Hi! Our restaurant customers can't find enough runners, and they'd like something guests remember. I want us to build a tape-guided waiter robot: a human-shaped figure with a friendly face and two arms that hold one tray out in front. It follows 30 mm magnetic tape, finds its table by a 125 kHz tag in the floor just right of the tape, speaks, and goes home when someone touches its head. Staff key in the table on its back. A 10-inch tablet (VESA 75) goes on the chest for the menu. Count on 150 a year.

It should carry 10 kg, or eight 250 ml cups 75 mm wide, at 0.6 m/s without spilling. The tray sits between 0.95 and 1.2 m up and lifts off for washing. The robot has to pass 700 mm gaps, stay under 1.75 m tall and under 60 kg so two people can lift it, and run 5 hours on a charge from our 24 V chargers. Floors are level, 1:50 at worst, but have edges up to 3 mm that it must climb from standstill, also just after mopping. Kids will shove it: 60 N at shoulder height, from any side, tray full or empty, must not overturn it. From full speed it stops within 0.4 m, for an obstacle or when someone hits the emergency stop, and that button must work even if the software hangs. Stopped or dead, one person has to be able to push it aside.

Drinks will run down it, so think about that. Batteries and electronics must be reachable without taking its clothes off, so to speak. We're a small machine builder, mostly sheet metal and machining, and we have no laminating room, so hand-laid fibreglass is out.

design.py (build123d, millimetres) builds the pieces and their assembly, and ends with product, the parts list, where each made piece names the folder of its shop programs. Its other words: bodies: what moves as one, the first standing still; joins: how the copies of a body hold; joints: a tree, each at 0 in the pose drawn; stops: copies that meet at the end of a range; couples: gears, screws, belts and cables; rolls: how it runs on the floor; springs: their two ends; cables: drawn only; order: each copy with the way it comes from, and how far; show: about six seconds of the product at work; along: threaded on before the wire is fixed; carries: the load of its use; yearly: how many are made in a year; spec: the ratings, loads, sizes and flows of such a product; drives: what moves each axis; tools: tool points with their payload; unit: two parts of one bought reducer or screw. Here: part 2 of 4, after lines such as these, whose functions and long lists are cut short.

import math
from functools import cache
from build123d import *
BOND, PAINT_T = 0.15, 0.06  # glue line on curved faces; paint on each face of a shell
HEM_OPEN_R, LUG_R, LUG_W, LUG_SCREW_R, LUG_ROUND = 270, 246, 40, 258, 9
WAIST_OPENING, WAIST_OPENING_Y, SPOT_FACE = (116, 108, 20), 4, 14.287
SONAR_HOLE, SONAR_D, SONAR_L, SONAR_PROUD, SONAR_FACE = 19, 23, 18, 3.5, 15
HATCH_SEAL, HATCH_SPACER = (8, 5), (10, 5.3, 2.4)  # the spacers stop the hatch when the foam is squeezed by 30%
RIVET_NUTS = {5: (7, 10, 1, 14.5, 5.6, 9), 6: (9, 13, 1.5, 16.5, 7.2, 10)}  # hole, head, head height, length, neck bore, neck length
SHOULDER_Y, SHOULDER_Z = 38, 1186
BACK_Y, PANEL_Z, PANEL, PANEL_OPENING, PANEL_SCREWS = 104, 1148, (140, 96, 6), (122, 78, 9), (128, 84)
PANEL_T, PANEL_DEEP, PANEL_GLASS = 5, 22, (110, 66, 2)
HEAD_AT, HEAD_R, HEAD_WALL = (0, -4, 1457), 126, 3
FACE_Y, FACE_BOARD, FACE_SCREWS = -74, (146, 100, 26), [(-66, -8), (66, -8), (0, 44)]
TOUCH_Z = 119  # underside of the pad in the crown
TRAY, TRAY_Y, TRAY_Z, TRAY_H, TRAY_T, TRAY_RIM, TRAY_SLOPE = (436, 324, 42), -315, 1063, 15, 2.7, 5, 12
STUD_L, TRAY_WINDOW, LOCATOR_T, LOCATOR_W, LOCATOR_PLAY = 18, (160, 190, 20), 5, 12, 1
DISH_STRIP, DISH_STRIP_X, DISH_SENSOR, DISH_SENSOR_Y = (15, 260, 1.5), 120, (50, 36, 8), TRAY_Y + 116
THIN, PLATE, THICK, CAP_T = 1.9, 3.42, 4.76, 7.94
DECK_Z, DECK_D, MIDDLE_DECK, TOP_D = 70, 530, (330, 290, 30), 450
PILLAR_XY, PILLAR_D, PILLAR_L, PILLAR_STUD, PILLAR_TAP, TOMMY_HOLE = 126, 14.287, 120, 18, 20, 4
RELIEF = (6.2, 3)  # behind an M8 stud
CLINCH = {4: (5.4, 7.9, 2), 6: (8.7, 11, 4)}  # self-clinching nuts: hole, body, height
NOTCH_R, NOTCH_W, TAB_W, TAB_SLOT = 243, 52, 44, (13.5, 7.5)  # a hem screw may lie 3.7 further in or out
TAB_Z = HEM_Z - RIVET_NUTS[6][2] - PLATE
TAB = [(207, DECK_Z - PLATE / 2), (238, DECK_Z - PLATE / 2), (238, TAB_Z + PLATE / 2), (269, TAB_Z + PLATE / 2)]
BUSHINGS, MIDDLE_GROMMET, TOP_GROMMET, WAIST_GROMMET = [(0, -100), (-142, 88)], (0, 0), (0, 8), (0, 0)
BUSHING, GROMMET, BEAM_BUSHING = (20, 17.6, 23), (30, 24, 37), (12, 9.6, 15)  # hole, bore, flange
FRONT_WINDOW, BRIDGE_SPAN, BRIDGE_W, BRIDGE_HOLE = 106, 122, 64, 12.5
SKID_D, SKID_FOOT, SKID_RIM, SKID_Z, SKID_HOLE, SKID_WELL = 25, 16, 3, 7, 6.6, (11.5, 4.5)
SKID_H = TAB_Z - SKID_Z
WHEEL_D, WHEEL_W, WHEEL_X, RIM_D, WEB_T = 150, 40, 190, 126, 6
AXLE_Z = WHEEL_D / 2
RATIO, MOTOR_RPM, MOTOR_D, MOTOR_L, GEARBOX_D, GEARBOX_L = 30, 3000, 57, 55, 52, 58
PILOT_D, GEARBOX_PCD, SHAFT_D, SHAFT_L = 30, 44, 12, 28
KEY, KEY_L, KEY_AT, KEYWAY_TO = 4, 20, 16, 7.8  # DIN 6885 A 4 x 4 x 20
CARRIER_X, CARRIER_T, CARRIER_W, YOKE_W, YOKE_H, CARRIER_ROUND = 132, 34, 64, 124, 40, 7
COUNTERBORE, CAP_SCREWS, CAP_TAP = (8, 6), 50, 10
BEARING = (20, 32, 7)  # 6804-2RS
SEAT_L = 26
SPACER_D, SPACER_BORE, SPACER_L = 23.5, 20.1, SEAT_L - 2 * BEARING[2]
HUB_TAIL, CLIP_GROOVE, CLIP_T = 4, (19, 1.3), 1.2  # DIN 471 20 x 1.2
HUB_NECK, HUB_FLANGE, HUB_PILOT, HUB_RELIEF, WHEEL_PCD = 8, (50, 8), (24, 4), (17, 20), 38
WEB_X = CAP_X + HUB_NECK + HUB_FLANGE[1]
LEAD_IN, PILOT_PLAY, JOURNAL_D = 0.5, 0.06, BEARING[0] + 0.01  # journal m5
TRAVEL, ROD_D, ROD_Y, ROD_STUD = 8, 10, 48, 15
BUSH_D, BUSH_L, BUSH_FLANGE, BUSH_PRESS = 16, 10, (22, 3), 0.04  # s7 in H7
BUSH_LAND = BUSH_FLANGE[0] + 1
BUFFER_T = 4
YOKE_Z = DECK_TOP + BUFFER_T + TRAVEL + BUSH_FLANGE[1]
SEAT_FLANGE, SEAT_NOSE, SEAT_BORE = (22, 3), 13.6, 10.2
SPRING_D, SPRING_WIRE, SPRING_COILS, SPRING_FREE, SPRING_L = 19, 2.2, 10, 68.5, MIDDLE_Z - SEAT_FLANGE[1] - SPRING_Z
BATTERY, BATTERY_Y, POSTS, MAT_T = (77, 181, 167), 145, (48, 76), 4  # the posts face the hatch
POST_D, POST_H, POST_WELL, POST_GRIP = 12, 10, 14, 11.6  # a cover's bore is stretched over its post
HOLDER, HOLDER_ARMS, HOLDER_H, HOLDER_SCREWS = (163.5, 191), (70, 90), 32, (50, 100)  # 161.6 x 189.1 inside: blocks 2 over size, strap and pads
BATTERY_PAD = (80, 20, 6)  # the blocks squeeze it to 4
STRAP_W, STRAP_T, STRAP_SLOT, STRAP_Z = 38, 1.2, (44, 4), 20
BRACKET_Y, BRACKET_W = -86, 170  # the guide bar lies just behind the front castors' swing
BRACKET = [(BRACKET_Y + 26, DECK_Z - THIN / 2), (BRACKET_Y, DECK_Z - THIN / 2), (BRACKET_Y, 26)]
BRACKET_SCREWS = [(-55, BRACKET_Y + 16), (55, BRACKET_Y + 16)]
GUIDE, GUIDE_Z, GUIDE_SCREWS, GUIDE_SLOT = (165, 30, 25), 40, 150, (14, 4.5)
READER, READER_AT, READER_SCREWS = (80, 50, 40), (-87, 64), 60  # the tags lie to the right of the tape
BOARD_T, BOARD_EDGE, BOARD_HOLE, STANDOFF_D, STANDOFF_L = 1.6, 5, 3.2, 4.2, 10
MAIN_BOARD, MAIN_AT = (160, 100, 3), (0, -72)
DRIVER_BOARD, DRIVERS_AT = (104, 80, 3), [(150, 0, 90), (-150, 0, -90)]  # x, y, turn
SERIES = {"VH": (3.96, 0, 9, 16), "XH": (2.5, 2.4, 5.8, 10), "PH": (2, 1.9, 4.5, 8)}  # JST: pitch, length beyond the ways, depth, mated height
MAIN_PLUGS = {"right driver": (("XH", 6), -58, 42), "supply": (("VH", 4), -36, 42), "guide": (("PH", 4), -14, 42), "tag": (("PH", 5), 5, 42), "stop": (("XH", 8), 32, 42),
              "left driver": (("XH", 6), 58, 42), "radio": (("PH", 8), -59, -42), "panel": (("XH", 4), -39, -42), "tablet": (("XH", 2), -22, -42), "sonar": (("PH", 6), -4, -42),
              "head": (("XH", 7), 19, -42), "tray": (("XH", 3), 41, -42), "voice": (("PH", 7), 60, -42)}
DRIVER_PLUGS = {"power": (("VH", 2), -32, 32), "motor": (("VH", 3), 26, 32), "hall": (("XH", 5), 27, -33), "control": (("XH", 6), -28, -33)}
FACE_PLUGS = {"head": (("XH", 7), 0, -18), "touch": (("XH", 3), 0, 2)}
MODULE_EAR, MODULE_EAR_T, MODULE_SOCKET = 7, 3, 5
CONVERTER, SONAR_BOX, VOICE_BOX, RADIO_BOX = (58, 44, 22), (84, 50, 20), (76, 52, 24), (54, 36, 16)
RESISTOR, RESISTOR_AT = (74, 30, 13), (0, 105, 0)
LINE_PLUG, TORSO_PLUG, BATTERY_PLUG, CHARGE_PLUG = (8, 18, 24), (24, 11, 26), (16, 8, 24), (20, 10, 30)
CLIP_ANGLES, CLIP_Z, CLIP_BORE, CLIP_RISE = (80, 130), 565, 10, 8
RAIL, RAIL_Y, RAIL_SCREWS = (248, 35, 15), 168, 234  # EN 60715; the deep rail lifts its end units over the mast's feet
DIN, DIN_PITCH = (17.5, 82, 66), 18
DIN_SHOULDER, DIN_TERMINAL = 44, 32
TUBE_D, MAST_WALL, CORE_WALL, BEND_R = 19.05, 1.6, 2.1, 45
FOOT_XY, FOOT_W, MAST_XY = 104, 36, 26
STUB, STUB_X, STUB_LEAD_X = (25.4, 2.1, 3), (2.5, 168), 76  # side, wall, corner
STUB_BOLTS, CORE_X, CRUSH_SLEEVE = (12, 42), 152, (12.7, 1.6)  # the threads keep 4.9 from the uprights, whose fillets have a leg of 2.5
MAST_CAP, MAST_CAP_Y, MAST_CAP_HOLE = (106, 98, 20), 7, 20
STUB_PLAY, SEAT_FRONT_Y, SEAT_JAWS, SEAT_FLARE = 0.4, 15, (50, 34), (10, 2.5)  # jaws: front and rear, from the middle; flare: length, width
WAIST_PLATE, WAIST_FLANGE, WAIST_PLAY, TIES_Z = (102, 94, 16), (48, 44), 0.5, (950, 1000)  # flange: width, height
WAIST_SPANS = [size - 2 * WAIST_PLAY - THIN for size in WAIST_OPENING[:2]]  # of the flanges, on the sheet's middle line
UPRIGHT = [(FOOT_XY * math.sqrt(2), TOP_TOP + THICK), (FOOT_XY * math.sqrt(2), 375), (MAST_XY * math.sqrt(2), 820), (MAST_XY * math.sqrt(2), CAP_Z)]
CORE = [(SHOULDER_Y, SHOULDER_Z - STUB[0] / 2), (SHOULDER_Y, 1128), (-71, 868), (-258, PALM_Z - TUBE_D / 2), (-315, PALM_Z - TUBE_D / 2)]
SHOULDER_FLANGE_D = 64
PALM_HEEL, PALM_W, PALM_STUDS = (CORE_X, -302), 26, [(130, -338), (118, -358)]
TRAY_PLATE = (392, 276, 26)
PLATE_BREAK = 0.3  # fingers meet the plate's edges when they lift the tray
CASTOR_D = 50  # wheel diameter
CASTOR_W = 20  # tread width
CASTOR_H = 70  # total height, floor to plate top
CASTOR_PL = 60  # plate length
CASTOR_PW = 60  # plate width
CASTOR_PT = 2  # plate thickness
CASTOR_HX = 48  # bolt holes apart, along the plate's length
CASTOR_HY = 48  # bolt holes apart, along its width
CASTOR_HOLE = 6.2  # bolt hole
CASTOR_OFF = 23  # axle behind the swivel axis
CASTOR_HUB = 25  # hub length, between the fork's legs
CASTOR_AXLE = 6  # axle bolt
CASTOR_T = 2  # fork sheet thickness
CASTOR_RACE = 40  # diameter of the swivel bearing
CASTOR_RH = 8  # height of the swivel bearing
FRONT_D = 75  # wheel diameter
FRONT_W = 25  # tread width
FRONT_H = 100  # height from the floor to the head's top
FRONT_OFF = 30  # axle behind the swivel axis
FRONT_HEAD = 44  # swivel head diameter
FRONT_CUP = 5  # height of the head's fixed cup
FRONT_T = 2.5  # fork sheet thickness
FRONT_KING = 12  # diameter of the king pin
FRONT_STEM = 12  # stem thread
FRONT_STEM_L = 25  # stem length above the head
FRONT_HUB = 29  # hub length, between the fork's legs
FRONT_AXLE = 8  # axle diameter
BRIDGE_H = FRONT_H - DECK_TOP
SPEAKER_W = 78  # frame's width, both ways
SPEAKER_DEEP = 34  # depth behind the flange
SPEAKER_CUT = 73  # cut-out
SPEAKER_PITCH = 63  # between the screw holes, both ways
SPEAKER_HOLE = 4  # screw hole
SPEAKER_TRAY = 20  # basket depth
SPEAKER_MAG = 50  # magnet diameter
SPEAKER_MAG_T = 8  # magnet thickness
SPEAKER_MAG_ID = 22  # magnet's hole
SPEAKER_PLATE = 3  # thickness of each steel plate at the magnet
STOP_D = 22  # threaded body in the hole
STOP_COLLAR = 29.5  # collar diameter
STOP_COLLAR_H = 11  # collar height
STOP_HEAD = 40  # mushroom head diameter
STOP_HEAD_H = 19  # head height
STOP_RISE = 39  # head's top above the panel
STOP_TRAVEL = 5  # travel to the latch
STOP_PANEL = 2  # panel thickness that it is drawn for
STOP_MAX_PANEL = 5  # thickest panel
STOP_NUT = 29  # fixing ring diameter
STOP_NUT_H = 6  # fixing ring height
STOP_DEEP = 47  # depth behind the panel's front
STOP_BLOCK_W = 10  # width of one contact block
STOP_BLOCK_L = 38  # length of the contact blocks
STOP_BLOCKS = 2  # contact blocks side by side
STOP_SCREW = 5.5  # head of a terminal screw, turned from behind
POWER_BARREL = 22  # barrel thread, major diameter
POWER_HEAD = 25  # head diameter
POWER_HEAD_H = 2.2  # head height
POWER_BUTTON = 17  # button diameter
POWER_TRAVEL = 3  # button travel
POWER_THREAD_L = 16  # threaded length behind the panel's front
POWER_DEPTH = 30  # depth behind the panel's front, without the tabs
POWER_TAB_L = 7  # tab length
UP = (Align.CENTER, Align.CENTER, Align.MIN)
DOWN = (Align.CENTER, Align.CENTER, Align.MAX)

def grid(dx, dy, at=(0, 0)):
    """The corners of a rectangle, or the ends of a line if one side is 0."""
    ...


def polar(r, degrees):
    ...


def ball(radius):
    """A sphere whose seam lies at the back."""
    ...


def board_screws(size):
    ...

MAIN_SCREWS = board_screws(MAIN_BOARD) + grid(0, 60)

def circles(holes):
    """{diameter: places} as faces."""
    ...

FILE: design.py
def make_pillar():
    with BuildPart() as pillar:
        Cylinder(PILLAR_D / 2, PILLAR_L, align=UP)
        with Locations((0, 0, PILLAR_L)):
            Cylinder(RELIEF[0] / 2, RELIEF[1], align=UP)
        with Locations((0, 0, PILLAR_L + PILLAR_STUD)):
            Cylinder(8 / 2, PILLAR_STUD - RELIEF[1], align=DOWN)
        chamfer(pillar.edges().group_by(Axis.Z)[-1], 2 * LEAD_IN)
        Cylinder(8 / 2, PILLAR_TAP, align=UP, mode=Mode.SUBTRACT)
        Cylinder(6.8 / 2, PILLAR_TAP + 4, align=UP, mode=Mode.SUBTRACT)
        with Locations(Plane((0, 0, PILLAR_L / 2), z_dir=(0, 1, 0))):
            Hole(TOMMY_HOLE / 2)
    return pillar.part


def folded(line, plane, thickness=THIN):
    """The section of a bent strip of sheet, from its middle line; the inside radius is one thickness."""
    with BuildSketch(plane) as section:
        with BuildLine():
            FilletPolyline(*line, radius=1.5 * thickness)
        trace(line_width=thickness)
    return section.sketch


def make_skirt_tab():
    """It carries the shell, and the whole robot when that leans on the skid under it."""
    with BuildPart() as tab:
        extrude(folded(TAB, Plane.XZ, PLATE), TAB_W / 2, both=True)
        with BuildSketch(Plane.XY.offset(TAB_Z)), Locations((LUG_SCREW_R, 0)):
            SlotOverall(*TAB_SLOT)
        extrude(amount=PLATE, mode=Mode.SUBTRACT)
    return tab.part


def make_skid():
    """z = 0 on the tab. Its taper rides over floor edges, and the hem screw's head lies sunk in its foot."""
    with BuildPart() as skid:
        Cylinder(SKID_D / 2, SKID_RIM, align=UP)
        with Locations((0, 0, SKID_H)):
            Cone(SKID_D / 2, SKID_FOOT / 2, SKID_H - SKID_RIM, align=DOWN)
            CounterBoreHole(SKID_HOLE / 2, SKID_WELL[0] / 2, SKID_WELL[1])
    return skid.part


def make_castor_bridge():
    """z = 0 on the castor's head."""
    x = BRIDGE_SPAN / 2
    with BuildPart() as bridge:
        extrude(folded([(-x, -BRIDGE_H), (-x, THICK / 2), (x, THICK / 2), (x, -BRIDGE_H)], Plane.XZ, THICK), BRIDGE_W / 2, both=True)
        Hole(BRIDGE_HOLE / 2)
    return bridge.part


def make_sensor_bracket():
    with BuildPart() as bracket:
        extrude(folded(BRACKET, Plane.YZ), BRACKET_W / 2, both=True)
        with Locations([(x, y, DECK_Z) for x, y in BRACKET_SCREWS]):
            Hole(4.5 / 2)
        with BuildSketch(Plane.XZ.offset(-BRACKET_Y)):  # slots set the bar's height over the tape
            with Locations(grid(GUIDE_SCREWS, 0, (0, GUIDE_Z))):
                SlotOverall(*GUIDE_SLOT, rotation=90)
        extrude(amount=THIN, both=True, mode=Mode.SUBTRACT)
    return bracket.part


def holder_line(span):
    return [(-span / 2, HOLDER_H), (-span / 2, THIN / 2), (span / 2, THIN / 2), (span / 2, HOLDER_H)]


def make_battery_holder():
    with BuildPart() as holder:
        for span, width, plane in zip(HOLDER, HOLDER_ARMS, (Plane.XZ, Plane.YZ)):
            extrude(folded(holder_line(span), plane), width / 2, both=True)
        with Locations(grid(*HOLDER_SCREWS)):
            Hole(4.5 / 2)
        with BuildSketch(Plane.YZ):
            with Locations((0, STRAP_Z)):
                SlotOverall(*STRAP_SLOT)
        extrude(amount=HOLDER[0], both=True, mode=Mode.SUBTRACT)
    return holder.part


def make_battery_mat():
    with BuildPart() as mat:
        with BuildSketch() as outline:
            Rectangle(HOLDER[0] - 8, HOLDER_ARMS[0])
            Rectangle(HOLDER_ARMS[1], HOLDER[1] - 8)
            fillet(outline.vertices(), 3)
            add(circles({11: grid(*HOLDER_SCREWS)}), mode=Mode.SUBTRACT)
        extrude(amount=MAT_T)
    return mat.part


# ---------------------------------------------------------------- wheel drive: z runs out along the axle, y is up

YOKE_LOW = YOKE_Z - AXLE_Z
GEARBOX_SCREWS = [polar(GEARBOX_PCD / 2, a) for a in range(45, 360, 90)]
WHEEL_SCREWS = [polar(WHEEL_PCD / 2, a) for a in range(45, 360, 90)]


def carrier_outline():
    with BuildSketch() as outline:
        Rectangle(CARRIER_W, CARRIER_W)
        with Locations((0, YOKE_LOW + YOKE_H / 2)):
            Rectangle(YOKE_W, YOKE_H)
        hollow = [v for v in outline.vertices() if v.Y > 0 and abs(v.X) < ROD_Y]
        fillet([v for v in outline.vertices() if v not in hollow], 3)
        fillet([v for v in outline.vertices() if v.Y > 0 and abs(v.X) < ROD_Y], CARRIER_ROUND)
        with Locations([(x, YOKE_LOW - CARRIER_ROUND) for x in (-ROD_Y, ROD_Y)]):  # corner reliefs: the lower bushes' flanges seat flat
            SlotCenterToCenter(BUSH_LAND, 2 * CARRIER_ROUND, mode=Mode.SUBTRACT)
    return outline.sketch


def make_carrier():
    with BuildPart() as carrier:
        extrude(carrier_outline(), CARRIER_T)
        with Locations((0, 0, CARRIER_T)):
            Hole(PILOT_D / 2)
            CounterSinkHole(BEARING[1] / 2, BEARING[1] / 2 + LEAD_IN, SEAT_L, 90)
            with Locations(GEARBOX_SCREWS):
                CounterBoreHole(4.5 / 2, COUNTERBORE[0] / 2, COUNTERBORE[1])
            with Locations(grid(CAP_SCREWS, CAP_SCREWS)):
                Hole(4 / 2, CAP_TAP)
                Hole(3.3 / 2, CAP_TAP + 3)
        with Locations([Plane((x, YOKE_LOW + YOKE_H, CARRIER_T / 2), z_dir=(0, 1, 0)) for x in (-ROD_Y, ROD_Y)]):
            CounterSinkHole(BUSH_D / 2, BUSH_D / 2 + LEAD_IN, YOKE_H, 90)
    return carrier.part


def make_hub():
    """z = 0 at the shoulder that the outer bearing stops on."""
    face = HUB_NECK + HUB_FLANGE[1]
    with BuildPart() as hub:
        Cylinder(JOURNAL_D / 2, SEAT_L + HUB_TAIL, align=DOWN)
        Cylinder(SPACER_D / 2, HUB_NECK, align=UP)
        with Locations((0, 0, face)):
            Cylinder(HUB_FLANGE[0] / 2, HUB_FLANGE[1], align=DOWN)
            Cylinder((HUB_PILOT[0] - PILOT_PLAY) / 2, HUB_PILOT[1], align=UP)
        ends = hub.edges().filter_by(GeomType.CIRCLE).sort_by(Axis.Z)
        chamfer([ends[0], ends[-1]], LEAD_IN)
        with BuildSketch(Plane.XY.offset(-SEAT_L)):
            Circle(BEARING[0])
            Circle(CLIP_GROOVE[0] / 2, mode=Mode.SUBTRACT)
        extrude(amount=-CLIP_GROOVE[1], mode=Mode.SUBTRACT)
        with Locations((0, 0, face + HUB_PILOT[1])):
            CounterBoreHole(SHAFT_D / 2, HUB_RELIEF[0] / 2, HUB_RELIEF[1])
        Box(KEYWAY_TO, KEY, 100, align=(Align.MIN, Align.CENTER, Align.CENTER), mode=Mode.SUBTRACT)
        with Locations(WHEEL_SCREWS):
            Hole(5 / 2)
    return hub.part


def sleeve(outside, inside, length):
    with BuildPart() as piece:
        Cylinder(outside / 2, length, align=UP)
        Hole(inside / 2)
    return piece.part


def make_bearing_spacer():
    return sleeve(SPACER_D, SPACER_BORE, SPACER_L)


def make_bearing_cap():
    with BuildPart() as cap:
        with BuildSketch():
            RectangleRounded(CARRIER_W, CARRIER_W, 5)
            add(circles({PILOT_D - 0.5: [(0, 0)], 4.5: grid(CAP_SCREWS, CAP_SCREWS)}), mode=Mode.SUBTRACT)
        extrude(amount=THIN)
    return cap.part


def make_spring():
    return sleeve(SPRING_D, SPRING_D - 2 * SPRING_WIRE, SPRING_L)


def make_spring_seat():
    """Its nose guides the spring and ends the wheel's rise."""
    with BuildPart() as seat:
        Cylinder(SEAT_FLANGE[0] / 2, SEAT_FLANGE[1], align=UP)
        Cylinder(SEAT_NOSE / 2, SEAT_FLANGE[1] + SPRING_L - TRAVEL, align=UP)
        chamfer(seat.edges().group_by(Axis.Z)[-1], LEAD_IN)
        Hole(SEAT_BORE / 2)
    return seat.part


def make_drop_buffer():
    return sleeve(BUSH_FLANGE[0], ROD_D - 0.3, BUFFER_T)


# ---------------------------------------------------------------- mast, shoulders and arm cores

def bent_tube(line, wall):
    with BuildPart() as tube:
        with BuildLine(Plane.YZ) as path:
            FilletPolyline(*line, radius=BEND_R)
        with BuildSketch(Plane((0, *line[0]))):
            Circle(TUBE_D / 2)
            Circle(TUBE_D / 2 - wall, mode=Mode.SUBTRACT)
        sweep(path=path.line)
    return tube.part


def make_upright():
    return bent_tube(UPRIGHT, MAST_WALL)


def make_arm_core():
    return bent_tube(CORE, CORE_WALL)


def make_mast_foot():
    reach = (PILLAR_XY - FOOT_XY) * math.sqrt(2)
    with BuildPart() as foot:
        with BuildSketch():
            SlotCenterPoint((0, reach / 2), (0, reach), FOOT_W)
            add(circles({6: [(0, 0)], 9: [(0, reach)]}), mode=Mode.SUBTRACT)  # vent, stud
        extrude(amount=THICK)
    return foot.part


def waist_plate_holes():
    return circles({TUBE_D + 0.35: grid(2 * MAST_XY, 2 * MAST_XY, (0, -WAIST_OPENING_Y)), GROMMET[0]: [(WAIST_GROMMET[0], WAIST_GROMMET[1] - WAIST_OPENING_Y)]})


def make_waist_plate():
    """Its four flanges centre and clock the shell by the routed waist opening, at any height; their bends lead it in."""
    width, high = WAIST_FLANGE
    with BuildPart() as plate:
        with BuildSketch():
            RectangleRounded(*WAIST_PLATE)
        extrude(amount=THIN)
        for span, plane in zip(WAIST_SPANS, (Plane.XZ, Plane.YZ)):
            extrude(folded([(-span / 2, THIN - high), (-span / 2, THIN / 2), (span / 2, THIN / 2), (span / 2, THIN - high)], plane), width / 2, both=True)
        with BuildSketch():
            add(waist_plate_holes())
        extrude(amount=THIN, mode=Mode.SUBTRACT)
    return plate.part


ARM_BOLTS = [(side * x, SHOULDER_Y) for side in (1, -1) for x in STUB_BOLTS]


def make_mast_cap():
    with BuildPart() as cap:
        with BuildSketch():
            with Locations((0, MAST_CAP_Y)):
                RectangleRounded(*MAST_CAP)
            add(circles({8: ARM_BOLTS, MAST_CAP_HOLE: [(0, 0)]}), mode=Mode.SUBTRACT)
        extrude(amount=CAP_T)
    return cap.part


def box_tube(size, start, end, holes):
    """holes: (x, diameter, depth), from above."""
    side, wall, corner = size
    with BuildPart() as tube:
        with BuildSketch(Plane.YZ.offset(start)):
            RectangleRounded(side, side, corner)
            RectangleRounded(side - 2 * wall, side - 2 * wall, corner - wall, mode=Mode.SUBTRACT)
        extrude(amount=end - start)
        for x, d, depth in holes:
            with Locations((x, 0, side / 2)):
                Hole(d / 2, depth)
    return tube.part


STUB_CUT = (STUB, *STUB_X, [*((x, CRUSH_SLEEVE[0] + 0.1, STUB[0] + 5) for x in STUB_BOLTS), *((x, BEAM_BUSHING[0], STUB[0] + 5) for x in (STUB_LEAD_X, CORE_X))])


def make_shoulder_seat():
    """Two open, flared forks on the mast cap. A stub is pushed home against the bar between them, and its sleeves then stand over the threads."""
    (front, rear), (long, wide) = SEAT_JAWS, SEAT_FLARE
    near, far = (SHOULDER_Y + side * (STUB[0] / 2 + STUB_PLAY) for side in (-1, 1))
    back = MAST_CAP_Y + MAST_CAP[1] / 2
    with BuildPart() as seat:
        with BuildSketch():
            Polygon((0, SEAT_FRONT_Y), (front, SEAT_FRONT_Y), (front, near - wide), (front - long, near), (STUB_X[0], near),
                    (STUB_X[0], far), (rear - long, far), (rear, far + wide), (rear, back), (0, back), align=None)
            mirror(about=Plane.YZ)
        extrude(amount=THICK)
    return seat.part


def make_arm_stub():
    return box_tube(*STUB_CUT)


def make_crush_sleeve():
    """The arm bolts clamp through it."""
    return sleeve(CRUSH_SLEEVE[0], CRUSH_SLEEVE[0] - 2 * CRUSH_SLEEVE[1], STUB[0])


def make_shoulder_flange():
    with BuildPart() as flange:
        with BuildSketch():
            Circle(SHOULDER_FLANGE_D / 2)
            RectangleRounded(STUB[0] + 0.3, STUB[0] + 0.3, STUB[2], mode=Mode.SUBTRACT)
        extrude(amount=THIN)
    return flange.part


def palm_outline(play=0):
    heel, tip = Vector(PALM_HEEL), Vector(PALM_STUDS[-1])
    with BuildSketch() as outline:
        SlotCenterPoint((heel + tip) / 2, tip, PALM_W + 2 * play)
    return outline.sketch


def make_palm_plate():
    with BuildPart() as plate:
        extrude(palm_outline(), THICK)
        with Locations(PALM_STUDS):
            Hole(6 / 2)
    return plate.part


TRAY_STUDS = [(side * x, y - TRAY_Y) for side in (1, -1) for x, y in PALM_STUDS]


def tray_plate_blank():
    with BuildSketch() as blank:
        RectangleRounded(*TRAY_PLATE)
        RectangleRounded(*TRAY_WINDOW, mode=Mode.SUBTRACT)
        with Locations(grid(316, 160)):
            RectangleRounded(40, 64, 16, mode=Mode.SUBTRACT)
    return blank.sketch


def make_tray_plate():
    with BuildPart() as plate:
        extrude(tray_plate_blank(), THICK)
        chamfer(plate.edges().filter_by(Plane.XY), PLATE_BREAK)
        with Locations([(x, y, THICK) for x, y in TRAY_STUDS]):
            Hole(5 / 2)
    return plate.part


# ---------------------------------------------------------------- circuit boards

def bare_board(size, screws, plugs):
    heavy_pins = [(x + SERIES[series][0] * (k - (ways - 1) / 2), y) for (series, ways), x, y in plugs.values() if series == "VH" for k in range(ways)]
    with BuildPart() as board:
        with BuildSketch():
            RectangleRounded(*size)
            add(circles({BOARD_HOLE: screws, 1.7: heavy_pins}), mode=Mode.SUBTRACT)
        extrude(amount=BOARD_T)
    return board.part


def make_main_board():
    return bare_board(MAIN_BOARD, MAIN_SCREWS, MAIN_PLUGS)


def make_driver_board():
    return bare_board(DRIVER_BOARD, board_screws(DRIVER_BOARD), DRIVER_PLUGS)


def make_face_board():
    return bare_board(FACE_BOARD, FACE_SCREWS, FACE_PLUGS)


# ---------------------------------------------------------------- bought units

def make_motor_case():
    """Like all parts of the gearmotor, it has z = 0 on the gearbox's face."""
    with BuildPart() as case:
        with Locations((0, 0, -GEARBOX_L - MOTOR_L / 2)):
            Cylinder(MOTOR_D / 2, MOTOR_L)
            chamfer(case.edges().filter_by(GeomType.CIRCLE), 1.5)
            Cylinder(MOTOR_D / 2 - 2.5, MOTOR_L - 14, mode=Mode.SUBTRACT)
        with Locations((0, 0, -GEARBOX_L)):
            Hole(4.05, MOTOR_L - 2)
        with Locations((0, MOTOR_D / 2, 10 - GEARBOX_L - MOTOR_L)):  # outlet of the phase and Hall leads
            Box(18, 4, 10)
    return case.part


def make_motor_stator():
    with BuildPart() as stator:
        with BuildSketch(Plane.XY.offset(-GEARBOX_L - MOTOR_L / 2)):
            Circle(MOTOR_D / 2 - 2.5)
            Circle(13.5, mode=Mode.SUBTRACT)
            with PolarLocations(16, 6):
                SlotOverall(12, 3, mode=Mode.SUBTRACT)
        extrude(amount=14, both=True)
    return stator.part


def make_hall_encoder():
    with BuildPart() as encoder:
        with Locations((0, 0, 7 - GEARBOX_L - MOTOR_L)):
            Cylinder(22, BOARD_T, align=UP)
            Hole(8)
            with PolarLocations(15, 3):
                Box(2, 4, 5, align=UP)
    return encoder.part


def make_motor_rotor():
    with BuildPart() as rotor:
        with Locations((0, 0, -GEARBOX_L - MOTOR_L / 2)):
            Cylinder(13, 30)
        with Locations((0, 0, 3 - GEARBOX_L - MOTOR_L)):
            Cylinder(4, MOTOR_L + 17, align=UP)  # the shaft ends as the first sun wheel
    return rotor.part


def make_gearbox_case():
    with BuildPart() as case:
        Cylinder(GEARBOX_D / 2, GEARBOX_L, align=DOWN)
        Cylinder(PILOT_D / 2 - 0.02, 2, align=UP)
        chamfer(case.edges().group_by(Axis.Z)[-1], LEAD_IN)
        with Locations((0, 0, -18)):
            Cylinder(GEARBOX_D / 2 - 4, GEARBOX_L - 24, align=DOWN, mode=Mode.SUBTRACT)
        Hole(SHAFT_D / 2 + 0.03)
        with Locations(GEARBOX_SCREWS):
            Hole(4 / 2, 10)
    return case.part


KEY_PLANE = Plane((KEYWAY_TO - KEY - 0.3, 0, KEY_AT), (0, 0, 1), (1, 0, 0))


def make_gearbox_output():
    with BuildPart() as output:
        with Locations((0, 0, -18.1)):
            Cylinder(GEARBOX_D / 2 - 5, GEARBOX_L - 24.2, align=DOWN)  # two planet stages
            Cylinder(SHAFT_D / 2 - 0.015, SHAFT_L + 18.1, align=UP)
        chamfer(output.edges().group_by(Axis.Z)[-1], LEAD_IN)
        with Locations((0, 0, -GEARBOX_L)):
            Hole(4.3, 21)
        with BuildSketch(KEY_PLANE):
            SlotOverall(KEY_L, KEY)
        extrude(amount=KEY, mode=Mode.SUBTRACT)
    return output.part


def make_key():
    with BuildPart() as key:
        with BuildSketch():
            SlotOverall(KEY_L, KEY)
        extrude(amount=KEY)
    return key.part


def make_bearing_inner():
    return sleeve(23.8, BEARING[0], BEARING[2])


def make_bearing_outer():
    return sleeve(BEARING[1], 23.9, BEARING[2])


def make_circlip():
    with BuildPart() as clip:
        with BuildSketch():
            Circle(CLIP_GROOVE[0] / 2 + 2.4)
            with Locations(grid(7.6, 0, (0, -10.9))):
                Circle(2)
            Circle(CLIP_GROOVE[0] / 2, mode=Mode.SUBTRACT)
            Rectangle(3.8, 20, align=(Align.CENTER, Align.MAX), mode=Mode.SUBTRACT)
        extrude(amount=CLIP_T)
    return clip.part


def make_wheel_centre():
    with BuildPart() as centre:
        Cylinder(RIM_D / 2, WHEEL_W)
        Hole(RIM_D / 2 - 3)
        with BuildSketch(Plane.XY.offset(WEB_X - WHEEL_X)):
            Circle(RIM_D / 2 - 1)
            add(circles({HUB_PILOT[0]: [(0, 0)], 5.5: WHEEL_SCREWS, 22: [polar(43, a) for a in range(0, 360, 60)]}), mode=Mode.SUBTRACT)
        extrude(amount=WEB_T)
    return centre.part


def make_tyre():
    with BuildPart() as tyre:
        with BuildSketch(Plane.XZ) as section:
            with Locations(((WHEEL_D + RIM_D) / 4, 0)):
                Rectangle((WHEEL_D - RIM_D) / 2, WHEEL_W)
            fillet(section.vertices().group_by(Axis.X)[-1], 7)
            with Locations([(WHEEL_D / 2, z) for z in (-8, 0, 8)]):
                Rectangle(4, 2, mode=Mode.SUBTRACT)
        revolve(axis=Axis.Z)
    return tyre.part


def make_guide_rod():
    with BuildPart() as rod:
        with Locations((0, 0, PILLAR_L / 2)):
            Cylinder(8 / 2, PILLAR_L + 2 * ROD_STUD)
            chamfer(rod.edges().filter_by(GeomType.CIRCLE), 2 * LEAD_IN)
            Cylinder(ROD_D / 2 - 0.02, PILLAR_L)
    return rod.part


def make_bush():
    with BuildPart() as bush:
        Cylinder((BUSH_D + BUSH_PRESS) / 2, BUSH_L - BUSH_FLANGE[1], align=DOWN)
        chamfer(bush.edges().group_by(Axis.Z)[0], 0.4)
        Cylinder(BUSH_FLANGE[0] / 2, BUSH_FLANGE[1], align=UP)
        Hole(ROD_D / 2 + 0.02)
    return bush.part


def make_battery():
    with BuildPart() as battery:
        with BuildSketch():
            RectangleRounded(*BATTERY[:2], 4)
        extrude(amount=BATTERY[2])
        with Locations([(x, y, BATTERY[2]) for x, y in grid(POSTS[0], 0, (0, POSTS[1]))]):
            Box(30, 30, POST_WELL, align=DOWN, mode=Mode.SUBTRACT)
            with Locations((0, 0, -POST_WELL)):
                Cylinder(POST_D / 2, POST_H, align=UP)
    return battery.part


def make_post_cover():
    with BuildPart() as cover:
        Cylinder(POST_D / 2 + 2, POST_H + 4, align=UP)
        fillet(cover.edges().group_by(Axis.Z)[-1], 3)
        Cylinder(POST_GRIP / 2, POST_H + 2, align=UP, mode=Mode.SUBTRACT)
        Hole(2)
    return cover.part


def make_battery_pad():
    with BuildPart() as pad:
        Box(*BATTERY_PAD, align=UP)
    return pad.part


def make_battery_strap():
    """It runs over the batteries, out through the holder's slots and back up on itself."""
    top, x, bar = THIN + MAT_T + BATTERY[2], BATTERY[0], STRAP_Z + STRAP_SLOT[1] / 2
    out = (HOLDER[0] + THIN) / 2 + 0.1
    with BuildPart() as strap:
        with BuildSketch(Plane.XZ):
            Polygon((0, top), (x, top), (x, bar - STRAP_T), (out + STRAP_T, bar - STRAP_T), (out + STRAP_T, HOLDER_H + 2), (x + 2 * STRAP_T, HOLDER_H + 14),
                    (x + 2 * STRAP_T, 90), (x + STRAP_T, 90), (x + STRAP_T, top + STRAP_T), (0, top + STRAP_T), align=None)
            Polygon((x + STRAP_T, bar), (out, bar), (out, HOLDER_H + 2), (x + STRAP_T, HOLDER_H + 14), align=None, mode=Mode.SUBTRACT)
            mirror(about=Plane.YZ)
        extrude(amount=STRAP_W / 2, both=True)
    return strap.part


def make_guide_sensor():
    """z = 0 on its mounting face, y up."""
    with BuildPart() as bar:
        Box(*GUIDE, align=UP)
        with Locations([(x, GUIDE[1] / 2, GUIDE[2]) for x, y in grid(GUIDE[0], 0)]):
            Box(70, 26, 34, mode=Mode.SUBTRACT)
        with Locations(Plane((0, GUIDE[1] / 2, 13), z_dir=(0, 1, 0))):
            Cylinder(6, 9, align=UP)  # cable gland
        with Locations(grid(GUIDE_SCREWS, 0)):
            Hole(4 / 2, 8)
    return bar.part

def make_tag_reader():
    with BuildPart() as reader:
        with BuildSketch():
            RectangleRounded(*READER[:2], 6)
        extrude(amount=-READER[2])
        chamfer(reader.edges().group_by(Axis.Z)[0], 3)
        with Locations(grid(READER_SCREWS, 0)):
            Hole(4 / 2, 8)
    return reader.part


def module(size, fins=0, aerial=0):
    """A boxed module with two screw ears."""
    length, width, high = size
    with BuildPart() as box:
        with BuildSketch():
            SlotCenterToCenter(length + 2 * MODULE_EAR, 12)
            add(circles({4.5: grid(length + 2 * MODULE_EAR, 0)}), mode=Mode.SUBTRACT)
        extrude(amount=MODULE_EAR_T)
        with BuildSketch():
            RectangleRounded(length, width, 3)
        extrude(amount=high)
        with Locations((0, 0, high)):
            if fins:
                with GridLocations(6, 0, fins, 1):
                    Box(3.5, width, 5, align=DOWN, mode=Mode.SUBTRACT)
            else:
                with GridLocations(0, width - 16, 1, 2):
                    Box(length - 16, 7, MODULE_SOCKET, align=UP)  # rows of keyed sockets
            if aerial:
                Cone(4, 2.5, aerial, align=UP)
    return box.part


def make_converter_12v():
    return module(CONVERTER, fins=8)


def make_converter_5v():
    return module(CONVERTER, fins=8)


def make_sonar_controller():
    return module(SONAR_BOX)


def make_voice_module():
    return module(VOICE_BOX)


def make_radio_module():
    return module(RADIO_BOX, aerial=60)


def make_brake_resistor():
    return module(RESISTOR, fins=11)


def make_din_rail():
    length, width, high = RAIL
    with BuildPart() as rail:
        with BuildSketch(Plane.YZ):
            Polygon((0, 0), (13.5, 0), (13.5, high - 1), (width / 2, high - 1), (width / 2, high), (12.5, high), (12.5, 1), (0, 1), align=None)
            mirror(about=Plane.YZ)
        extrude(amount=length / 2, both=True)
        with Locations(grid(RAIL_SCREWS, 0)):
            Hole(4.5 / 2)
    return rail.part


def rail_unit(high, handle=None):
    """A one-module unit, with z = 0 on the rail's lips."""
    with BuildPart() as unit:
        with BuildSketch(Plane.YZ):
            with Locations((0, -4)):
                Rectangle(DIN[1], DIN_SHOULDER + 4, align=(Align.CENTER, Align.MIN))
                Rectangle(45, high + 4, align=(Align.CENTER, Align.MIN))
            Rectangle(RAIL[1], 1, align=(Align.CENTER, Align.MAX), mode=Mode.SUBTRACT)
            Rectangle(RAIL[1] - 1.4, 4, align=(Align.CENTER, Align.MAX), mode=Mode.SUBTRACT)
        extrude(amount=DIN[0] / 2, both=True)
        if handle:
            with Locations((0, 4, high)):
                Box(*handle, align=UP)
    return unit.part


def make_fuse_holder():
    return rail_unit(DIN[2] - 6, (14, 30, 5))


def make_charge_fuse():
    return make_fuse_holder()


def make_control_fuse():
    return make_fuse_holder()


def make_inrush_limiter():
    return rail_unit(DIN[2] - 8)


def make_undervoltage_relay():
    return rail_unit(DIN[2] - 8, (6, 6, 1))


def make_charge_diode():
    return rail_unit(DIN[2] - 10)


def make_breaker():
    return rail_unit(DIN[2], (12, 7, 9))


def make_relay():
    return rail_unit(DIN[2] - 4, (8, 5, 1))


def make_terminal_block():
    return rail_unit(DIN_SHOULDER + 3)


def plug(series, ways):
    """A board socket with its keyed plug in it."""
    pitch, ends, depth, high = SERIES[series]
    with BuildPart() as pair:
        Box(pitch * ways + ends, depth, 0.7 * high, align=UP)
        Box(pitch * ways - 0.4, depth - 1.6, high, align=UP)
        with Locations((0, depth / 2, 0.3 * high)), GridLocations(pitch * (ways - 1), 0, 2, 1):
            Box(1.2, 1.4, high, align=UP, mode=Mode.SUBTRACT)  # key slots
    return pair.part


def make_power_plug():
    return plug("VH", 2)


def make_motor_plug():
    return plug("VH", 3)


def make_supply_plug():
    return plug("VH", 4)


def make_plug_2():
    return plug("XH", 2)


def make_plug_3():
    return plug("XH", 3)


def make_plug_4():
    return plug("XH", 4)


def make_plug_5():
    return plug("XH", 5)


def make_plug_6():
    return plug("XH", 6)


def make_plug_7():
    return plug("XH", 7)


def make_plug_8():
    return plug("XH", 8)


def make_small_plug_4():
    return plug("PH", 4)


def make_small_plug_5():
    return plug("PH", 5)


def make_small_plug_6():
    return plug("PH", 6)


def make_small_plug_7():
    return plug("PH", 7)


def make_small_plug_8():
    return plug("PH", 8)


def plug_pair(size):
    """Both halves of a wire-to-wire plug, latched."""
    thick, wide, long = size
    with BuildPart() as pair:
        Box(thick, wide, 0.7 * long, align=UP)
        Box(thick - 2, wide - 2, long, align=UP)
    return pair.part


def make_line_plug():
    return plug_pair(LINE_PLUG)


def make_torso_plug():
    return plug_pair(TORSO_PLUG)


def make_battery_plug():
    return plug_pair(BATTERY_PLUG)


def make_charge_plug():
    return plug_pair(CHARGE_PLUG)


def make_loom_clip():
    with BuildPart() as clip:
        Box(10, 20, 2.5, align=UP)
        with BuildSketch(Plane.YZ), Locations((0, CLIP_RISE)):
            Circle(CLIP_BORE / 2 + 1.2)
            Circle(CLIP_BORE / 2, mode=Mode.SUBTRACT)
            Rectangle(1.5, CLIP_BORE, align=(Align.CENTER, Align.MIN), mode=Mode.SUBTRACT)
        extrude(amount=3, both=True)
    return clip.part


def make_face_led():
    with BuildPart() as led:
        Box(3.4, 2.8, 1.9, align=UP)  # PLCC-2
        Cylinder(1.25, 3.4, align=UP)
        fillet(led.edges().group_by(Axis.Z)[-1], 1.1)
    return led.part


def make_touch_pad():
    with BuildPart() as pad:
        with Locations((0, 0, TOUCH_Z)):
            Cylinder(25, 10, align=UP)
        add(ball(HEAD_R - HEAD_WALL - BOND), mode=Mode.INTERSECT)
    return pad.part


def make_dish_sensor():
    with BuildPart() as sensor:
        with BuildSketch():
            RectangleRounded(*DISH_SENSOR[:2], 4)
        extrude(amount=-DISH_SENSOR[2])
    return sensor.part


def make_dish_strip():
    with BuildPart() as strip:
        Box(*DISH_STRIP, align=UP)
    return strip.part


def make_sonar():
    with BuildPart() as sonar:
        Cylinder(SONAR_D / 2, SONAR_PROUD, align=UP)
        fillet(sonar.edges().group_by(Axis.Z)[-1], 2.5)
        Cylinder(SONAR_HOLE / 2 - 0.1, SONAR_L, align=DOWN)
        chamfer(sonar.edges().group_by(Axis.Z)[0], 1)
        with Locations((0, 0, SONAR_PROUD)):  # the diaphragm lies sunk in its round bezel
            Cone(SONAR_FACE / 2, SONAR_FACE / 2 + 0.8, 0.8, align=DOWN, mode=Mode.SUBTRACT)
    return sonar.part


def make_touch_panel():
    with BuildPart() as panel:
        with BuildSketch():
            RectangleRounded(*PANEL)
            add(circles({3.2: grid(*PANEL_SCREWS)}), mode=Mode.SUBTRACT)
        extrude(amount=PANEL_T)
        with BuildSketch():
            RectangleRounded(PANEL_OPENING[0] - 1, PANEL_OPENING[1] - 1, PANEL_OPENING[2])
        extrude(amount=-PANEL_DEEP)
        with Locations((0, 0, PANEL_T)):
            Box(*PANEL_GLASS, align=DOWN, mode=Mode.SUBTRACT)
    return panel.part


def make_panel_glass():
    with BuildPart() as glass:
        with Locations((0, 0, PANEL_T)):
            Box(*PANEL_GLASS, align=DOWN)
    return glass.part


def hexagon(flats, high, bore, collar=0):
    with BuildPart() as nut:
        with BuildSketch():
            RegularPolygon(flats / 2, 6, major_radius=False)
        extrude(amount=high)
        if collar:
            Cylinder(0.45 * flats, high + collar, align=UP)
        Hole(bore / 2)
    return nut.part


def make_charge_socket():
    with BuildPart() as socket:
        Cylinder(19 / 2, 2.5, align=UP)
        Cylinder(16 / 2, 8, align=UP)
        Cylinder(16 / 2, 12, align=DOWN)
        Cylinder(13.2 / 2, 8, align=UP, mode=Mode.SUBTRACT)
        with PolarLocations(3.8, 3):
            Cylinder(1, 6, align=UP)
    return socket.part


def make_charge_nut():
    return hexagon(19, 3, 16)


def make_grommet():
    (hole, bore, flange), lip = GROMMET, 2.2
    with BuildPart() as grommet:
        with Locations((0, 0, -lip / 2), (0, 0, THIN + lip / 2)):
            Cylinder(flange / 2, lip)
        fillet(grommet.edges().filter_by(GeomType.CIRCLE), 0.4 * lip)
        Cylinder(hole / 2, THIN, align=UP)
        Hole(bore / 2)
    return grommet.part


def snap_bushing(size, panel):
    hole, bore, flange = (d / 2 for d in size)
    with BuildPart() as bushing:
        with BuildSketch(Plane.XZ):
            Polygon((bore, -4), (hole - 0.4, -4), (hole + 0.4, 0), (hole, 0), (hole, panel), (flange, panel), (flange, panel + 1.5), (bore, panel + 1.5), align=None)
        revolve(axis=Axis.Z)
        with Locations((0, 0, panel)), PolarLocations(bore, 6):  # slits between the barbs
            Box(6, 2, 10, align=DOWN, mode=Mode.SUBTRACT)
    return bushing.part


def make_snap_bushing():
    return snap_bushing(BUSHING, PLATE)


def make_beam_bushing():
    return snap_bushing(BEAM_BUSHING, STUB[1])


def make_core_bushing():
    with BuildPart() as bushing:
        Cylinder(TUBE_D / 2 - CORE_WALL, 8, align=DOWN)
        chamfer(bushing.edges().group_by(Axis.Z)[0], LEAD_IN)
        Cylinder(TUBE_D / 2 - 0.5, 1, align=UP)
        Hole(TUBE_D / 2 - CORE_WALL - 1)
    return bushing.part


def make_cable_tie():
    """Round two opposite uprights and the loom between them."""
    span = 2 * UPRIGHT[-1][0]
    with BuildPart() as tie:
        with BuildSketch():
            SlotCenterToCenter(span, TUBE_D + 2.6)
            SlotCenterToCenter(span, TUBE_D + 0.1, mode=Mode.SUBTRACT)
            with Locations((0, TUBE_D / 2 + 3)):
                Rectangle(7, 5)
        extrude(amount=4.8)
    return tie.part


# ---------------------------------------------------------------- fasteners

def cap_screw(d, length):
    head, key = {4: (7, 3), 5: (8.5, 4), 8: (13, 6)}[d]
    return screw(d, length, head, d, key, 0.1 * d)


def button_screw(d, length):
    head, key = {4: (7.6, 2.5), 5: (9.5, 3), 6: (10.5, 4)}[d]
    return screw(d, length, head, 0.55 * d, key, 0.46 * d)


def screw(d, length, head, high, key, crown):
    """key: across the flats of its socket, or 0 for a cross recess."""
    with BuildPart() as piece:
        Cylinder(head / 2, high, align=UP)
        fillet(piece.edges().group_by(Axis.Z)[-1], crown)
        Cylinder(d / 2, length, align=DOWN)
        chamfer(piece.edges().group_by(Axis.Z)[0], 0.1 * d)
        with BuildSketch(Plane.XY.offset(high)):
            if key:
                RegularPolygon(key / 2, 6, major_radius=False)
            else:
                Rectangle(d, d / 4)
                Rectangle(d / 4, d)
        extrude(amount=-0.6 * high, mode=Mode.SUBTRACT)
    return piece.part


def make_lock_nut():
    return hexagon(13, 6.8, 8, collar=2.4)


def make_castor_nut():
    return hexagon(18, 10.8, FRONT_STEM, collar=3.6)


def make_tray_stud():
    with BuildPart() as stud:
        Cylinder(5 / 2, STUD_L, align=UP)
        chamfer(stud.edges().group_by(Axis.Z)[-1], 0.6)
    return stud.part


def make_tray_nut():
    return hexagon(8, 4.7, 5, collar=1.5)


def clinch_nut(d):
    hole, body, high = CLINCH[d]
    with BuildPart() as nut:
        Cylinder(body / 2, high, align=UP)
        Cylinder(hole / 2, 0.9, align=DOWN)
        Hole(d / 2)
    return nut.part


def make_clinch_nut_m4():
    return clinch_nut(4)


def make_clinch_nut_m6():
    return clinch_nut(6)


def make_standoff():
    return sleeve(STANDOFF_D, 3, STANDOFF_L)


def rivet_nut(d):
    hole, head, high, length, neck, neck_length = RIVET_NUTS[d]
    body = hole - 0.1
    with BuildPart() as nut:
        Cylinder(head / 2, high, align=UP)
        Cylinder(body / 2, length, align=DOWN)
        chamfer(nut.edges().group_by(Axis.Z)[0], 0.4)
        with Locations((0, 0, -length)), PolarLocations(body / 2, 24):  # straight knurl
            Box(0.3, 0.06 * body, length - 0.6, align=UP, mode=Mode.SUBTRACT)
        Hole(d / 2)
        Hole(neck / 2, neck_length)
    return nut.part


def heat_set_insert(d):
    with BuildPart() as insert:
        Cylinder((d + 1) / 2, 4, align=DOWN)
        Hole(d / 2)
    return insert.part


def make_neck_insert():
    return heat_set_insert(4)


def make_panel_insert():
    return heat_set_insert(3)


def make_gearbox_screw():
    return cap_screw(4, 35)


def make_wheel_screw():
    return cap_screw(5, 12)


def make_pillar_screw():
    return cap_screw(8, 16)


def make_arm_bolt():
    return cap_screw(8, 35)


def make_screw_m4():
    return button_screw(4, 8)


def make_torso_screw():
    return button_screw(4, 10)


def make_neck_screw():
    return button_screw(4, 16)


def make_shell_screw():
    return button_screw(5, 20)


def make_hatch_screw():
    return button_screw(5, 25)


def make_castor_screw():
    return button_screw(6, 10)


def make_hem_screw():
    return button_screw(6, 30)


def make_hatch_spacer():
    return sleeve(*HATCH_SPACER)


def make_board_screw():
    return screw(3, 6, 5.6, 2.4, 0, 1.2)


def make_panel_screw():
    return screw(3, 10, 5.6, 2.4, 0, 1.2)


def make_tapping_screw():
    return screw(2.9, 9.5, 5.5, 2.4, 0, 1.2)


def make_rivet_nut_m5():
    return rivet_nut(5)


def make_rivet_nut_m6():
    return rivet_nut(6)


# ---------------------------------------------------------------- catalogue units

def make_castor_plate():
    with BuildPart() as plate:
        with Locations((0, 0, -CASTOR_PT / 2)):
            Box(CASTOR_PL, CASTOR_PW, CASTOR_PT)
        fillet(plate.edges().filter_by(Axis.Z), 2.5 * CASTOR_PT)
        with GridLocations(CASTOR_HX, CASTOR_HY, 2, 2):
            Hole(CASTOR_HOLE / 2)
        with Locations((0, 0, -CASTOR_PT)):  # upper ball race
            Cone(0.36 * CASTOR_RACE, 0.46 * CASTOR_RACE, 0.45 * CASTOR_RH, rotation=(180, 0, 0), align=UP)
        floor = CASTOR_PT + CASTOR_RH + CASTOR_T
        with Locations((0, 0, -floor / 2 - 0.2)):  # king pin, riveted under the fork
            Cylinder(CASTOR_AXLE / 2 + 1, floor + 0.4 - CASTOR_PT)
        with Locations((0, 0, -floor - 0.2)):
            Cone(0.8 * CASTOR_AXLE + 1, 0.6 * CASTOR_AXLE, 0.3 * CASTOR_AXLE, rotation=(180, 0, 0), align=UP)
        Cylinder(0.8 * CASTOR_AXLE, CASTOR_PT, mode=Mode.SUBTRACT)  # the pin's head lies sunk in the plate
    return plate.part


def make_castor_fork():
    top, axle = -CASTOR_PT - CASTOR_RH, CASTOR_D / 2 - CASTOR_H
    with BuildPart() as fork:
        with BuildSketch(Plane.YZ):  # bent sheet: a crown and two legs
            with Locations((0, top - CASTOR_H)):
                RectangleRounded(CASTOR_HUB + 2 * CASTOR_T, 2 * CASTOR_H, 2.5 * CASTOR_T)
                RectangleRounded(CASTOR_HUB, 2 * CASTOR_H - 2 * CASTOR_T, 1.5 * CASTOR_T, mode=Mode.SUBTRACT)
        extrude(amount=2 * CASTOR_D, both=True)
        with BuildSketch(Plane.XZ):  # outline from the side
            with Locations((-CASTOR_OFF, axle)):
                Circle(1.3 * CASTOR_AXLE)
            with Locations((0, top - CASTOR_RH / 2)):
                Rectangle(CASTOR_RACE, CASTOR_RH)
            make_hull()
        extrude(amount=CASTOR_D, both=True, mode=Mode.INTERSECT)
        with Locations((0, 0, top)):  # lower ball race
            Cone(CASTOR_RACE / 2, 0.46 * CASTOR_RACE, 0.5 * CASTOR_RH, align=UP)
        with Locations((0, 0, top)):
            Cylinder(CASTOR_AXLE / 2 + 1.1, 3 * CASTOR_RH, mode=Mode.SUBTRACT)
        with Locations(Location((-CASTOR_OFF, 0, axle), (90, 0, 0))):
            Cylinder(CASTOR_AXLE / 2, CASTOR_HUB + 2 * CASTOR_T + 1.6 * CASTOR_AXLE)
        for side in (-1, 1):  # bolt head and nut
            with BuildSketch(Plane((-CASTOR_OFF, side * (CASTOR_HUB / 2 + CASTOR_T), axle), (1, 0, 0), (0, side, 0))):
                RegularPolygon(0.8 * CASTOR_AXLE, 6, major_radius=False)
            extrude(amount=0.65 * CASTOR_AXLE)
    return fork.part


def make_castor_wheel():
    with BuildPart() as wheel:
        with Locations(Location((-CASTOR_OFF, 0, CASTOR_D / 2 - CASTOR_H), (90, 0, 0))):
            Cylinder(CASTOR_D / 2, CASTOR_W)
        fillet(wheel.edges().filter_by(GeomType.CIRCLE), 0.16 * CASTOR_W)
        for side in (-1, 1):
            with Locations(Location((-CASTOR_OFF, side * CASTOR_W / 2, CASTOR_D / 2 - CASTOR_H), (90, 0, 0))):
                Cylinder(0.38 * CASTOR_D, 0.06 * CASTOR_W, mode=Mode.SUBTRACT)  # the rim lies in from the tread
                Cylinder(0.33 * CASTOR_D, 0.6 * CASTOR_W, mode=Mode.SUBTRACT)
        with Locations(Location((-CASTOR_OFF, 0, CASTOR_D / 2 - CASTOR_H), (90, 0, 0))):
            Cylinder(0.9 * CASTOR_AXLE + 2, CASTOR_HUB - 0.4)
            Cylinder(CASTOR_AXLE / 2 + 0.1, 2 * CASTOR_HUB, mode=Mode.SUBTRACT)
    return wheel.part


def make_front_castor_head():
    with BuildPart() as head:
        Cylinder(FRONT_HEAD / 2, FRONT_CUP, align=DOWN)
        fillet(head.edges().sort_by(Axis.Z)[-1], FRONT_CUP / 2)
        Cylinder(FRONT_KING / 2, FRONT_CUP + FRONT_T + 2.4, align=DOWN)
        with Locations((0, 0, -FRONT_CUP - FRONT_T - 0.4)):
            Cylinder(FRONT_KING / 2 + 2.5, 2, align=DOWN)  # the king pin's riveted end, under the fork
        Cylinder(FRONT_STEM / 2, FRONT_STEM_L, align=UP)
        chamfer(head.edges().sort_by(Axis.Z)[-1], 1)
    return head.part


FRONT_AXLE_AT = Location((FRONT_OFF, 0, FRONT_D / 2 - FRONT_H), (90, 0, 0))


def make_front_castor_fork():
    top = -FRONT_CUP - 0.2
    with BuildPart() as fork:
        with BuildSketch(Plane.XY.offset(top)):
            Circle(FRONT_HEAD / 2)
            Rectangle(0.7 * FRONT_HEAD, FRONT_HUB + 2 * FRONT_T)
            Circle(FRONT_KING / 2 + 0.1, mode=Mode.SUBTRACT)
        extrude(amount=-FRONT_T)
        for side in (-1, 1):  # the legs trail back to the axle
            with BuildSketch(Plane.XZ.offset(side * (FRONT_HUB + FRONT_T) / 2)):
                with Locations((0, top - FRONT_T / 2)):
                    Rectangle(0.7 * FRONT_HEAD, FRONT_T)
                with Locations((FRONT_OFF, FRONT_D / 2 - FRONT_H)):
                    Circle(1.3 * FRONT_AXLE)
                make_hull()
            extrude(amount=FRONT_T / 2, both=True)
        with Locations(FRONT_AXLE_AT):
            Cylinder(0.85 * FRONT_AXLE, FRONT_HUB + 2 * FRONT_T + 0.8 * FRONT_AXLE)  # axle heads
            Cylinder(0.85 * FRONT_AXLE, FRONT_HUB, mode=Mode.SUBTRACT)
            Cylinder(FRONT_AXLE / 2, FRONT_HUB)
    return fork.part


def make_front_castor_wheel():
    with BuildPart() as wheel:
        with Locations(FRONT_AXLE_AT):
            Cylinder(FRONT_D / 2, FRONT_W)
            fillet(wheel.edges().filter_by(GeomType.CIRCLE), 0.2 * FRONT_W)
            Cylinder(0.37 * FRONT_D, FRONT_W, mode=Mode.SUBTRACT)
            Cylinder(0.37 * FRONT_D, FRONT_W / 2)  # the web, set in from the tread
            Cylinder(1.15 * FRONT_AXLE, FRONT_HUB - 0.4)
            Cylinder(FRONT_AXLE / 2 + 0.1, FRONT_HUB, mode=Mode.SUBTRACT)
    return wheel.part


def make_speaker_frame():
    a, b = SPEAKER_CUT / 2 - 1.5, min(SPEAKER_MAG / 2 + 3, SPEAKER_CUT / 2 - 2)
    with BuildPart() as frame:
        with BuildSketch(Plane.XZ):  # 0.8 mm sheet, pressed to a bowl
            with BuildLine():
                Polyline((0, -SPEAKER_TRAY), (b, -SPEAKER_TRAY), (a + 0.9, 0), (a + 0.9, 0.8), (a, 0.8), (b - 0.9, -SPEAKER_TRAY + 0.8), (0, -SPEAKER_TRAY + 0.8), close=True)
            make_face()
        revolve(axis=Axis.Z)
        with PolarLocations((a + b) / 2, 4):
            with Locations((0, 0, -SPEAKER_TRAY * 0.48)):
                Box(12, SPEAKER_CUT * 0.42, SPEAKER_TRAY * 0.5, mode=Mode.SUBTRACT)  # windows behind the cone
        with BuildSketch():
            with BuildSketch(mode=Mode.PRIVATE) as rounds:
                Circle(SPEAKER_W / 2)
                with GridLocations(SPEAKER_PITCH, SPEAKER_PITCH, 2, 2):
                    Circle(SPEAKER_HOLE)
            make_hull(rounds.sketch.edges())
            Circle(a, mode=Mode.SUBTRACT)
            with GridLocations(SPEAKER_PITCH, SPEAKER_PITCH, 2, 2):
                Circle(SPEAKER_HOLE / 2, mode=Mode.SUBTRACT)
        extrude(amount=0.8)
        with Locations((0, 0, -SPEAKER_TRAY), (0, 0, -SPEAKER_TRAY - SPEAKER_PLATE - SPEAKER_MAG_T)):
            Cylinder(SPEAKER_MAG / 2 - 1, SPEAKER_PLATE, align=DOWN)
        with Locations((0, 0, -SPEAKER_TRAY)):
            Cylinder(SPEAKER_MAG_ID / 2 - 2, SPEAKER_DEEP - SPEAKER_TRAY, align=DOWN)  # the pole
    return frame.part


def make_speaker_magnet():
    with BuildPart() as magnet:
        with Locations((0, 0, -SPEAKER_TRAY - SPEAKER_PLATE)):
            Cylinder(SPEAKER_MAG / 2, SPEAKER_MAG_T, align=DOWN)
            Cylinder(SPEAKER_MAG_ID / 2, SPEAKER_MAG_T, align=DOWN, mode=Mode.SUBTRACT)
        chamfer(magnet.edges().filter_by(GeomType.CIRCLE), 0.5)
    return magnet.part


def make_speaker_cone():
    a, c, low, roll = SPEAKER_CUT / 2 - 1.5, SPEAKER_MAG_ID / 2 - 1.4, -SPEAKER_TRAY + 2.5, 0.08 * SPEAKER_W
    with BuildPart() as cone:
        with BuildSketch(Plane.XZ):  # edge, half-round roll, cone and dust cap: one curve drawn twice, 0.4 mm apart
            with BuildLine():
                for z in (0.8, 1.2):
                    Line((a + 1.5, z), (a - 0.5, z))
                    ThreePointArc((a - 0.5, z), (a - 0.5 - roll / 2, z + 0.35 * roll), (a - 0.5 - roll, z))
                    Line((a - 0.5 - roll, z), (c, low + z))
                    ThreePointArc((c, low + z), (c / 2, low + z + 0.26 * c), (0, low + z + 0.35 * c))
                Line((a + 1.5, 0.8), (a + 1.5, 1.2))
                Line((0, low + 0.35 * c + 0.8), (0, low + 0.35 * c + 1.2))
            make_face()
        revolve(axis=Axis.Z)
        with BuildSketch(Plane.XY.offset(0.8)):  # the card ring that holds the edge down
            Circle(SPEAKER_W / 2 - 0.5)
            Circle(a + 0.5, mode=Mode.SUBTRACT)
            with GridLocations(SPEAKER_PITCH, SPEAKER_PITCH, 2, 2):
                Circle(SPEAKER_HOLE, mode=Mode.SUBTRACT)
        extrude(amount=1.2)
    return cone.part


def make_speaker_terminals():
    inner = SPEAKER_MAG / 2 - 0.9
    long = min(SPEAKER_CUT / 2 - 0.8, SPEAKER_MAG / 2 + 8) - inner  # so that the tags pass the cut-out
    with BuildPart() as terminals:
        with Locations((0, -inner, -SPEAKER_TRAY)):
            Box(10, 2.8, 1, align=(Align.CENTER, Align.MAX, Align.MAX))  # fibre board under the bowl's floor
        with Locations((-3, -inner, -SPEAKER_TRAY - 1), (3, -inner, -SPEAKER_TRAY - 1)):
            Box(2.4, long, 0.5, align=(Align.CENTER, Align.MAX, Align.MAX))
    return terminals.part


def make_stop_body():
    with BuildPart() as body:
        Cylinder(STOP_COLLAR / 2, STOP_COLLAR_H, align=UP)
        fillet(body.edges().group_by(Axis.Z)[-1], 1.2)
        Cylinder(STOP_D / 2, STOP_MAX_PANEL + STOP_NUT_H + 2, rotation=(180, 0, 0), align=UP)
        with Locations((0, 0, STOP_COLLAR_H)):
            Cylinder(0.41 * STOP_D + 0.15, 2 * STOP_TRAVEL + 2, mode=Mode.SUBTRACT)  # the head's stem slides here
    return body.part


def make_stop_head():
    with BuildPart() as head:
        with Locations((0, 0, STOP_RISE - STOP_HEAD_H / 2)):
            Cylinder(STOP_HEAD / 2, STOP_HEAD_H)
        fillet(head.edges().group_by(Axis.Z)[-1], 0.5 * STOP_HEAD_H)
        fillet(head.edges().group_by(Axis.Z)[0], 1.5)
        with Locations((0, 0, STOP_COLLAR_H - 0.8)):
            Cylinder(0.41 * STOP_D, STOP_RISE - STOP_COLLAR_H - 2, align=UP)
        with BuildSketch(Plane.XY.offset(STOP_RISE)):  # arrows that show the way to turn
            for a in (0, 120, 240):
                SlotArc(CenterArc((0, 0), 0.19 * STOP_HEAD, a, 60), 0.035 * STOP_HEAD)
                with Locations(Location((0.19 * STOP_HEAD * math.cos(math.radians(a)), 0.19 * STOP_HEAD * math.sin(math.radians(a)), 0), (0, 0, a + 30))):
                    RegularPolygon(0.07 * STOP_HEAD, 3)
        extrude(amount=-0.7, mode=Mode.SUBTRACT)
    return head.part


def make_stop_nut():
    with BuildPart() as nut:
        with Locations((0, 0, -STOP_PANEL - STOP_NUT_H / 2)):
            Cylinder(STOP_NUT / 2, STOP_NUT_H)
            with PolarLocations(STOP_NUT / 2, 12):
                Cylinder(0.05 * STOP_NUT, STOP_NUT_H, mode=Mode.SUBTRACT)
            Cylinder(STOP_D / 2, STOP_NUT_H, mode=Mode.SUBTRACT)
    return nut.part


def make_stop_contacts():
    top = -STOP_MAX_PANEL - STOP_NUT_H - 2
    with BuildPart() as contacts:
        with Locations((0, 0, top - 3)):
            Box(STOP_COLLAR, STOP_COLLAR, 6)  # coupling on the body's end
        fillet(contacts.edges().filter_by(Axis.Z), 2)
        with Locations((0, 0, (top - 6 - STOP_DEEP) / 2)):
            with GridLocations(STOP_BLOCK_W, 0, STOP_BLOCKS, 1):
                Box(STOP_BLOCK_W - 0.3, STOP_BLOCK_L, STOP_DEEP + top - 6)
        with GridLocations(STOP_BLOCK_W, STOP_BLOCK_L, STOP_BLOCKS, 2):
            with Locations((0, 0, 8 - STOP_DEEP)):
                Box(4.5, 12, 4.5, mode=Mode.SUBTRACT)  # the wire goes in at the block's end
        with GridLocations(STOP_BLOCK_W, STOP_BLOCK_L - 10, STOP_BLOCKS, 2):
            with Locations((0, 0, -STOP_DEEP)):
                Cylinder(STOP_SCREW / 2 + 0.5, 6, mode=Mode.SUBTRACT)
            with Locations((0, 0, 2.2 - STOP_DEEP)):
                Cylinder(STOP_SCREW / 2, 2.4)  # terminal screw, sunk
            with Locations((0, 0, 1 - STOP_DEEP)):
                Box(STOP_SCREW, 1, 1.6, mode=Mode.SUBTRACT)
    return contacts.part


def push_switch(tabs, rings=()):
    with BuildPart() as body:
        with Locations((0, 0, POWER_HEAD_H / 2)):
            Cylinder(POWER_HEAD / 2, POWER_HEAD_H)
        chamfer(body.edges().sort_by(Axis.Z)[-1], 0.8)
        with Locations((0, 0, -POWER_THREAD_L / 2)):
            Cylinder(POWER_BARREL / 2, POWER_THREAD_L)
        with Locations((0, 0, -POWER_DEPTH / 2)):
            Cylinder(POWER_BARREL / 2 - 1, POWER_DEPTH)  # plastic switch block
        with Locations(*[(x, y, -POWER_DEPTH - POWER_TAB_L / 2) for x, y in tabs]):
            Box(0.5, 2.8, POWER_TAB_L)
        with Locations(*[Location((x, y, -POWER_DEPTH - POWER_TAB_L + 2), (0, 90, 0)) for x, y in tabs]):
            Cylinder(0.6, 1, mode=Mode.SUBTRACT)
        for ring in rings:  # light ring round the button
            with Locations((0, 0, POWER_HEAD_H)):
                Cylinder(ring / 2, 0.5, mode=Mode.SUBTRACT)
        with Locations((0, 0, POWER_HEAD_H - 2.6 - POWER_TRAVEL)):
            Cylinder(POWER_BUTTON / 2 + 0.1, 9, align=UP, mode=Mode.SUBTRACT)
    return body.part
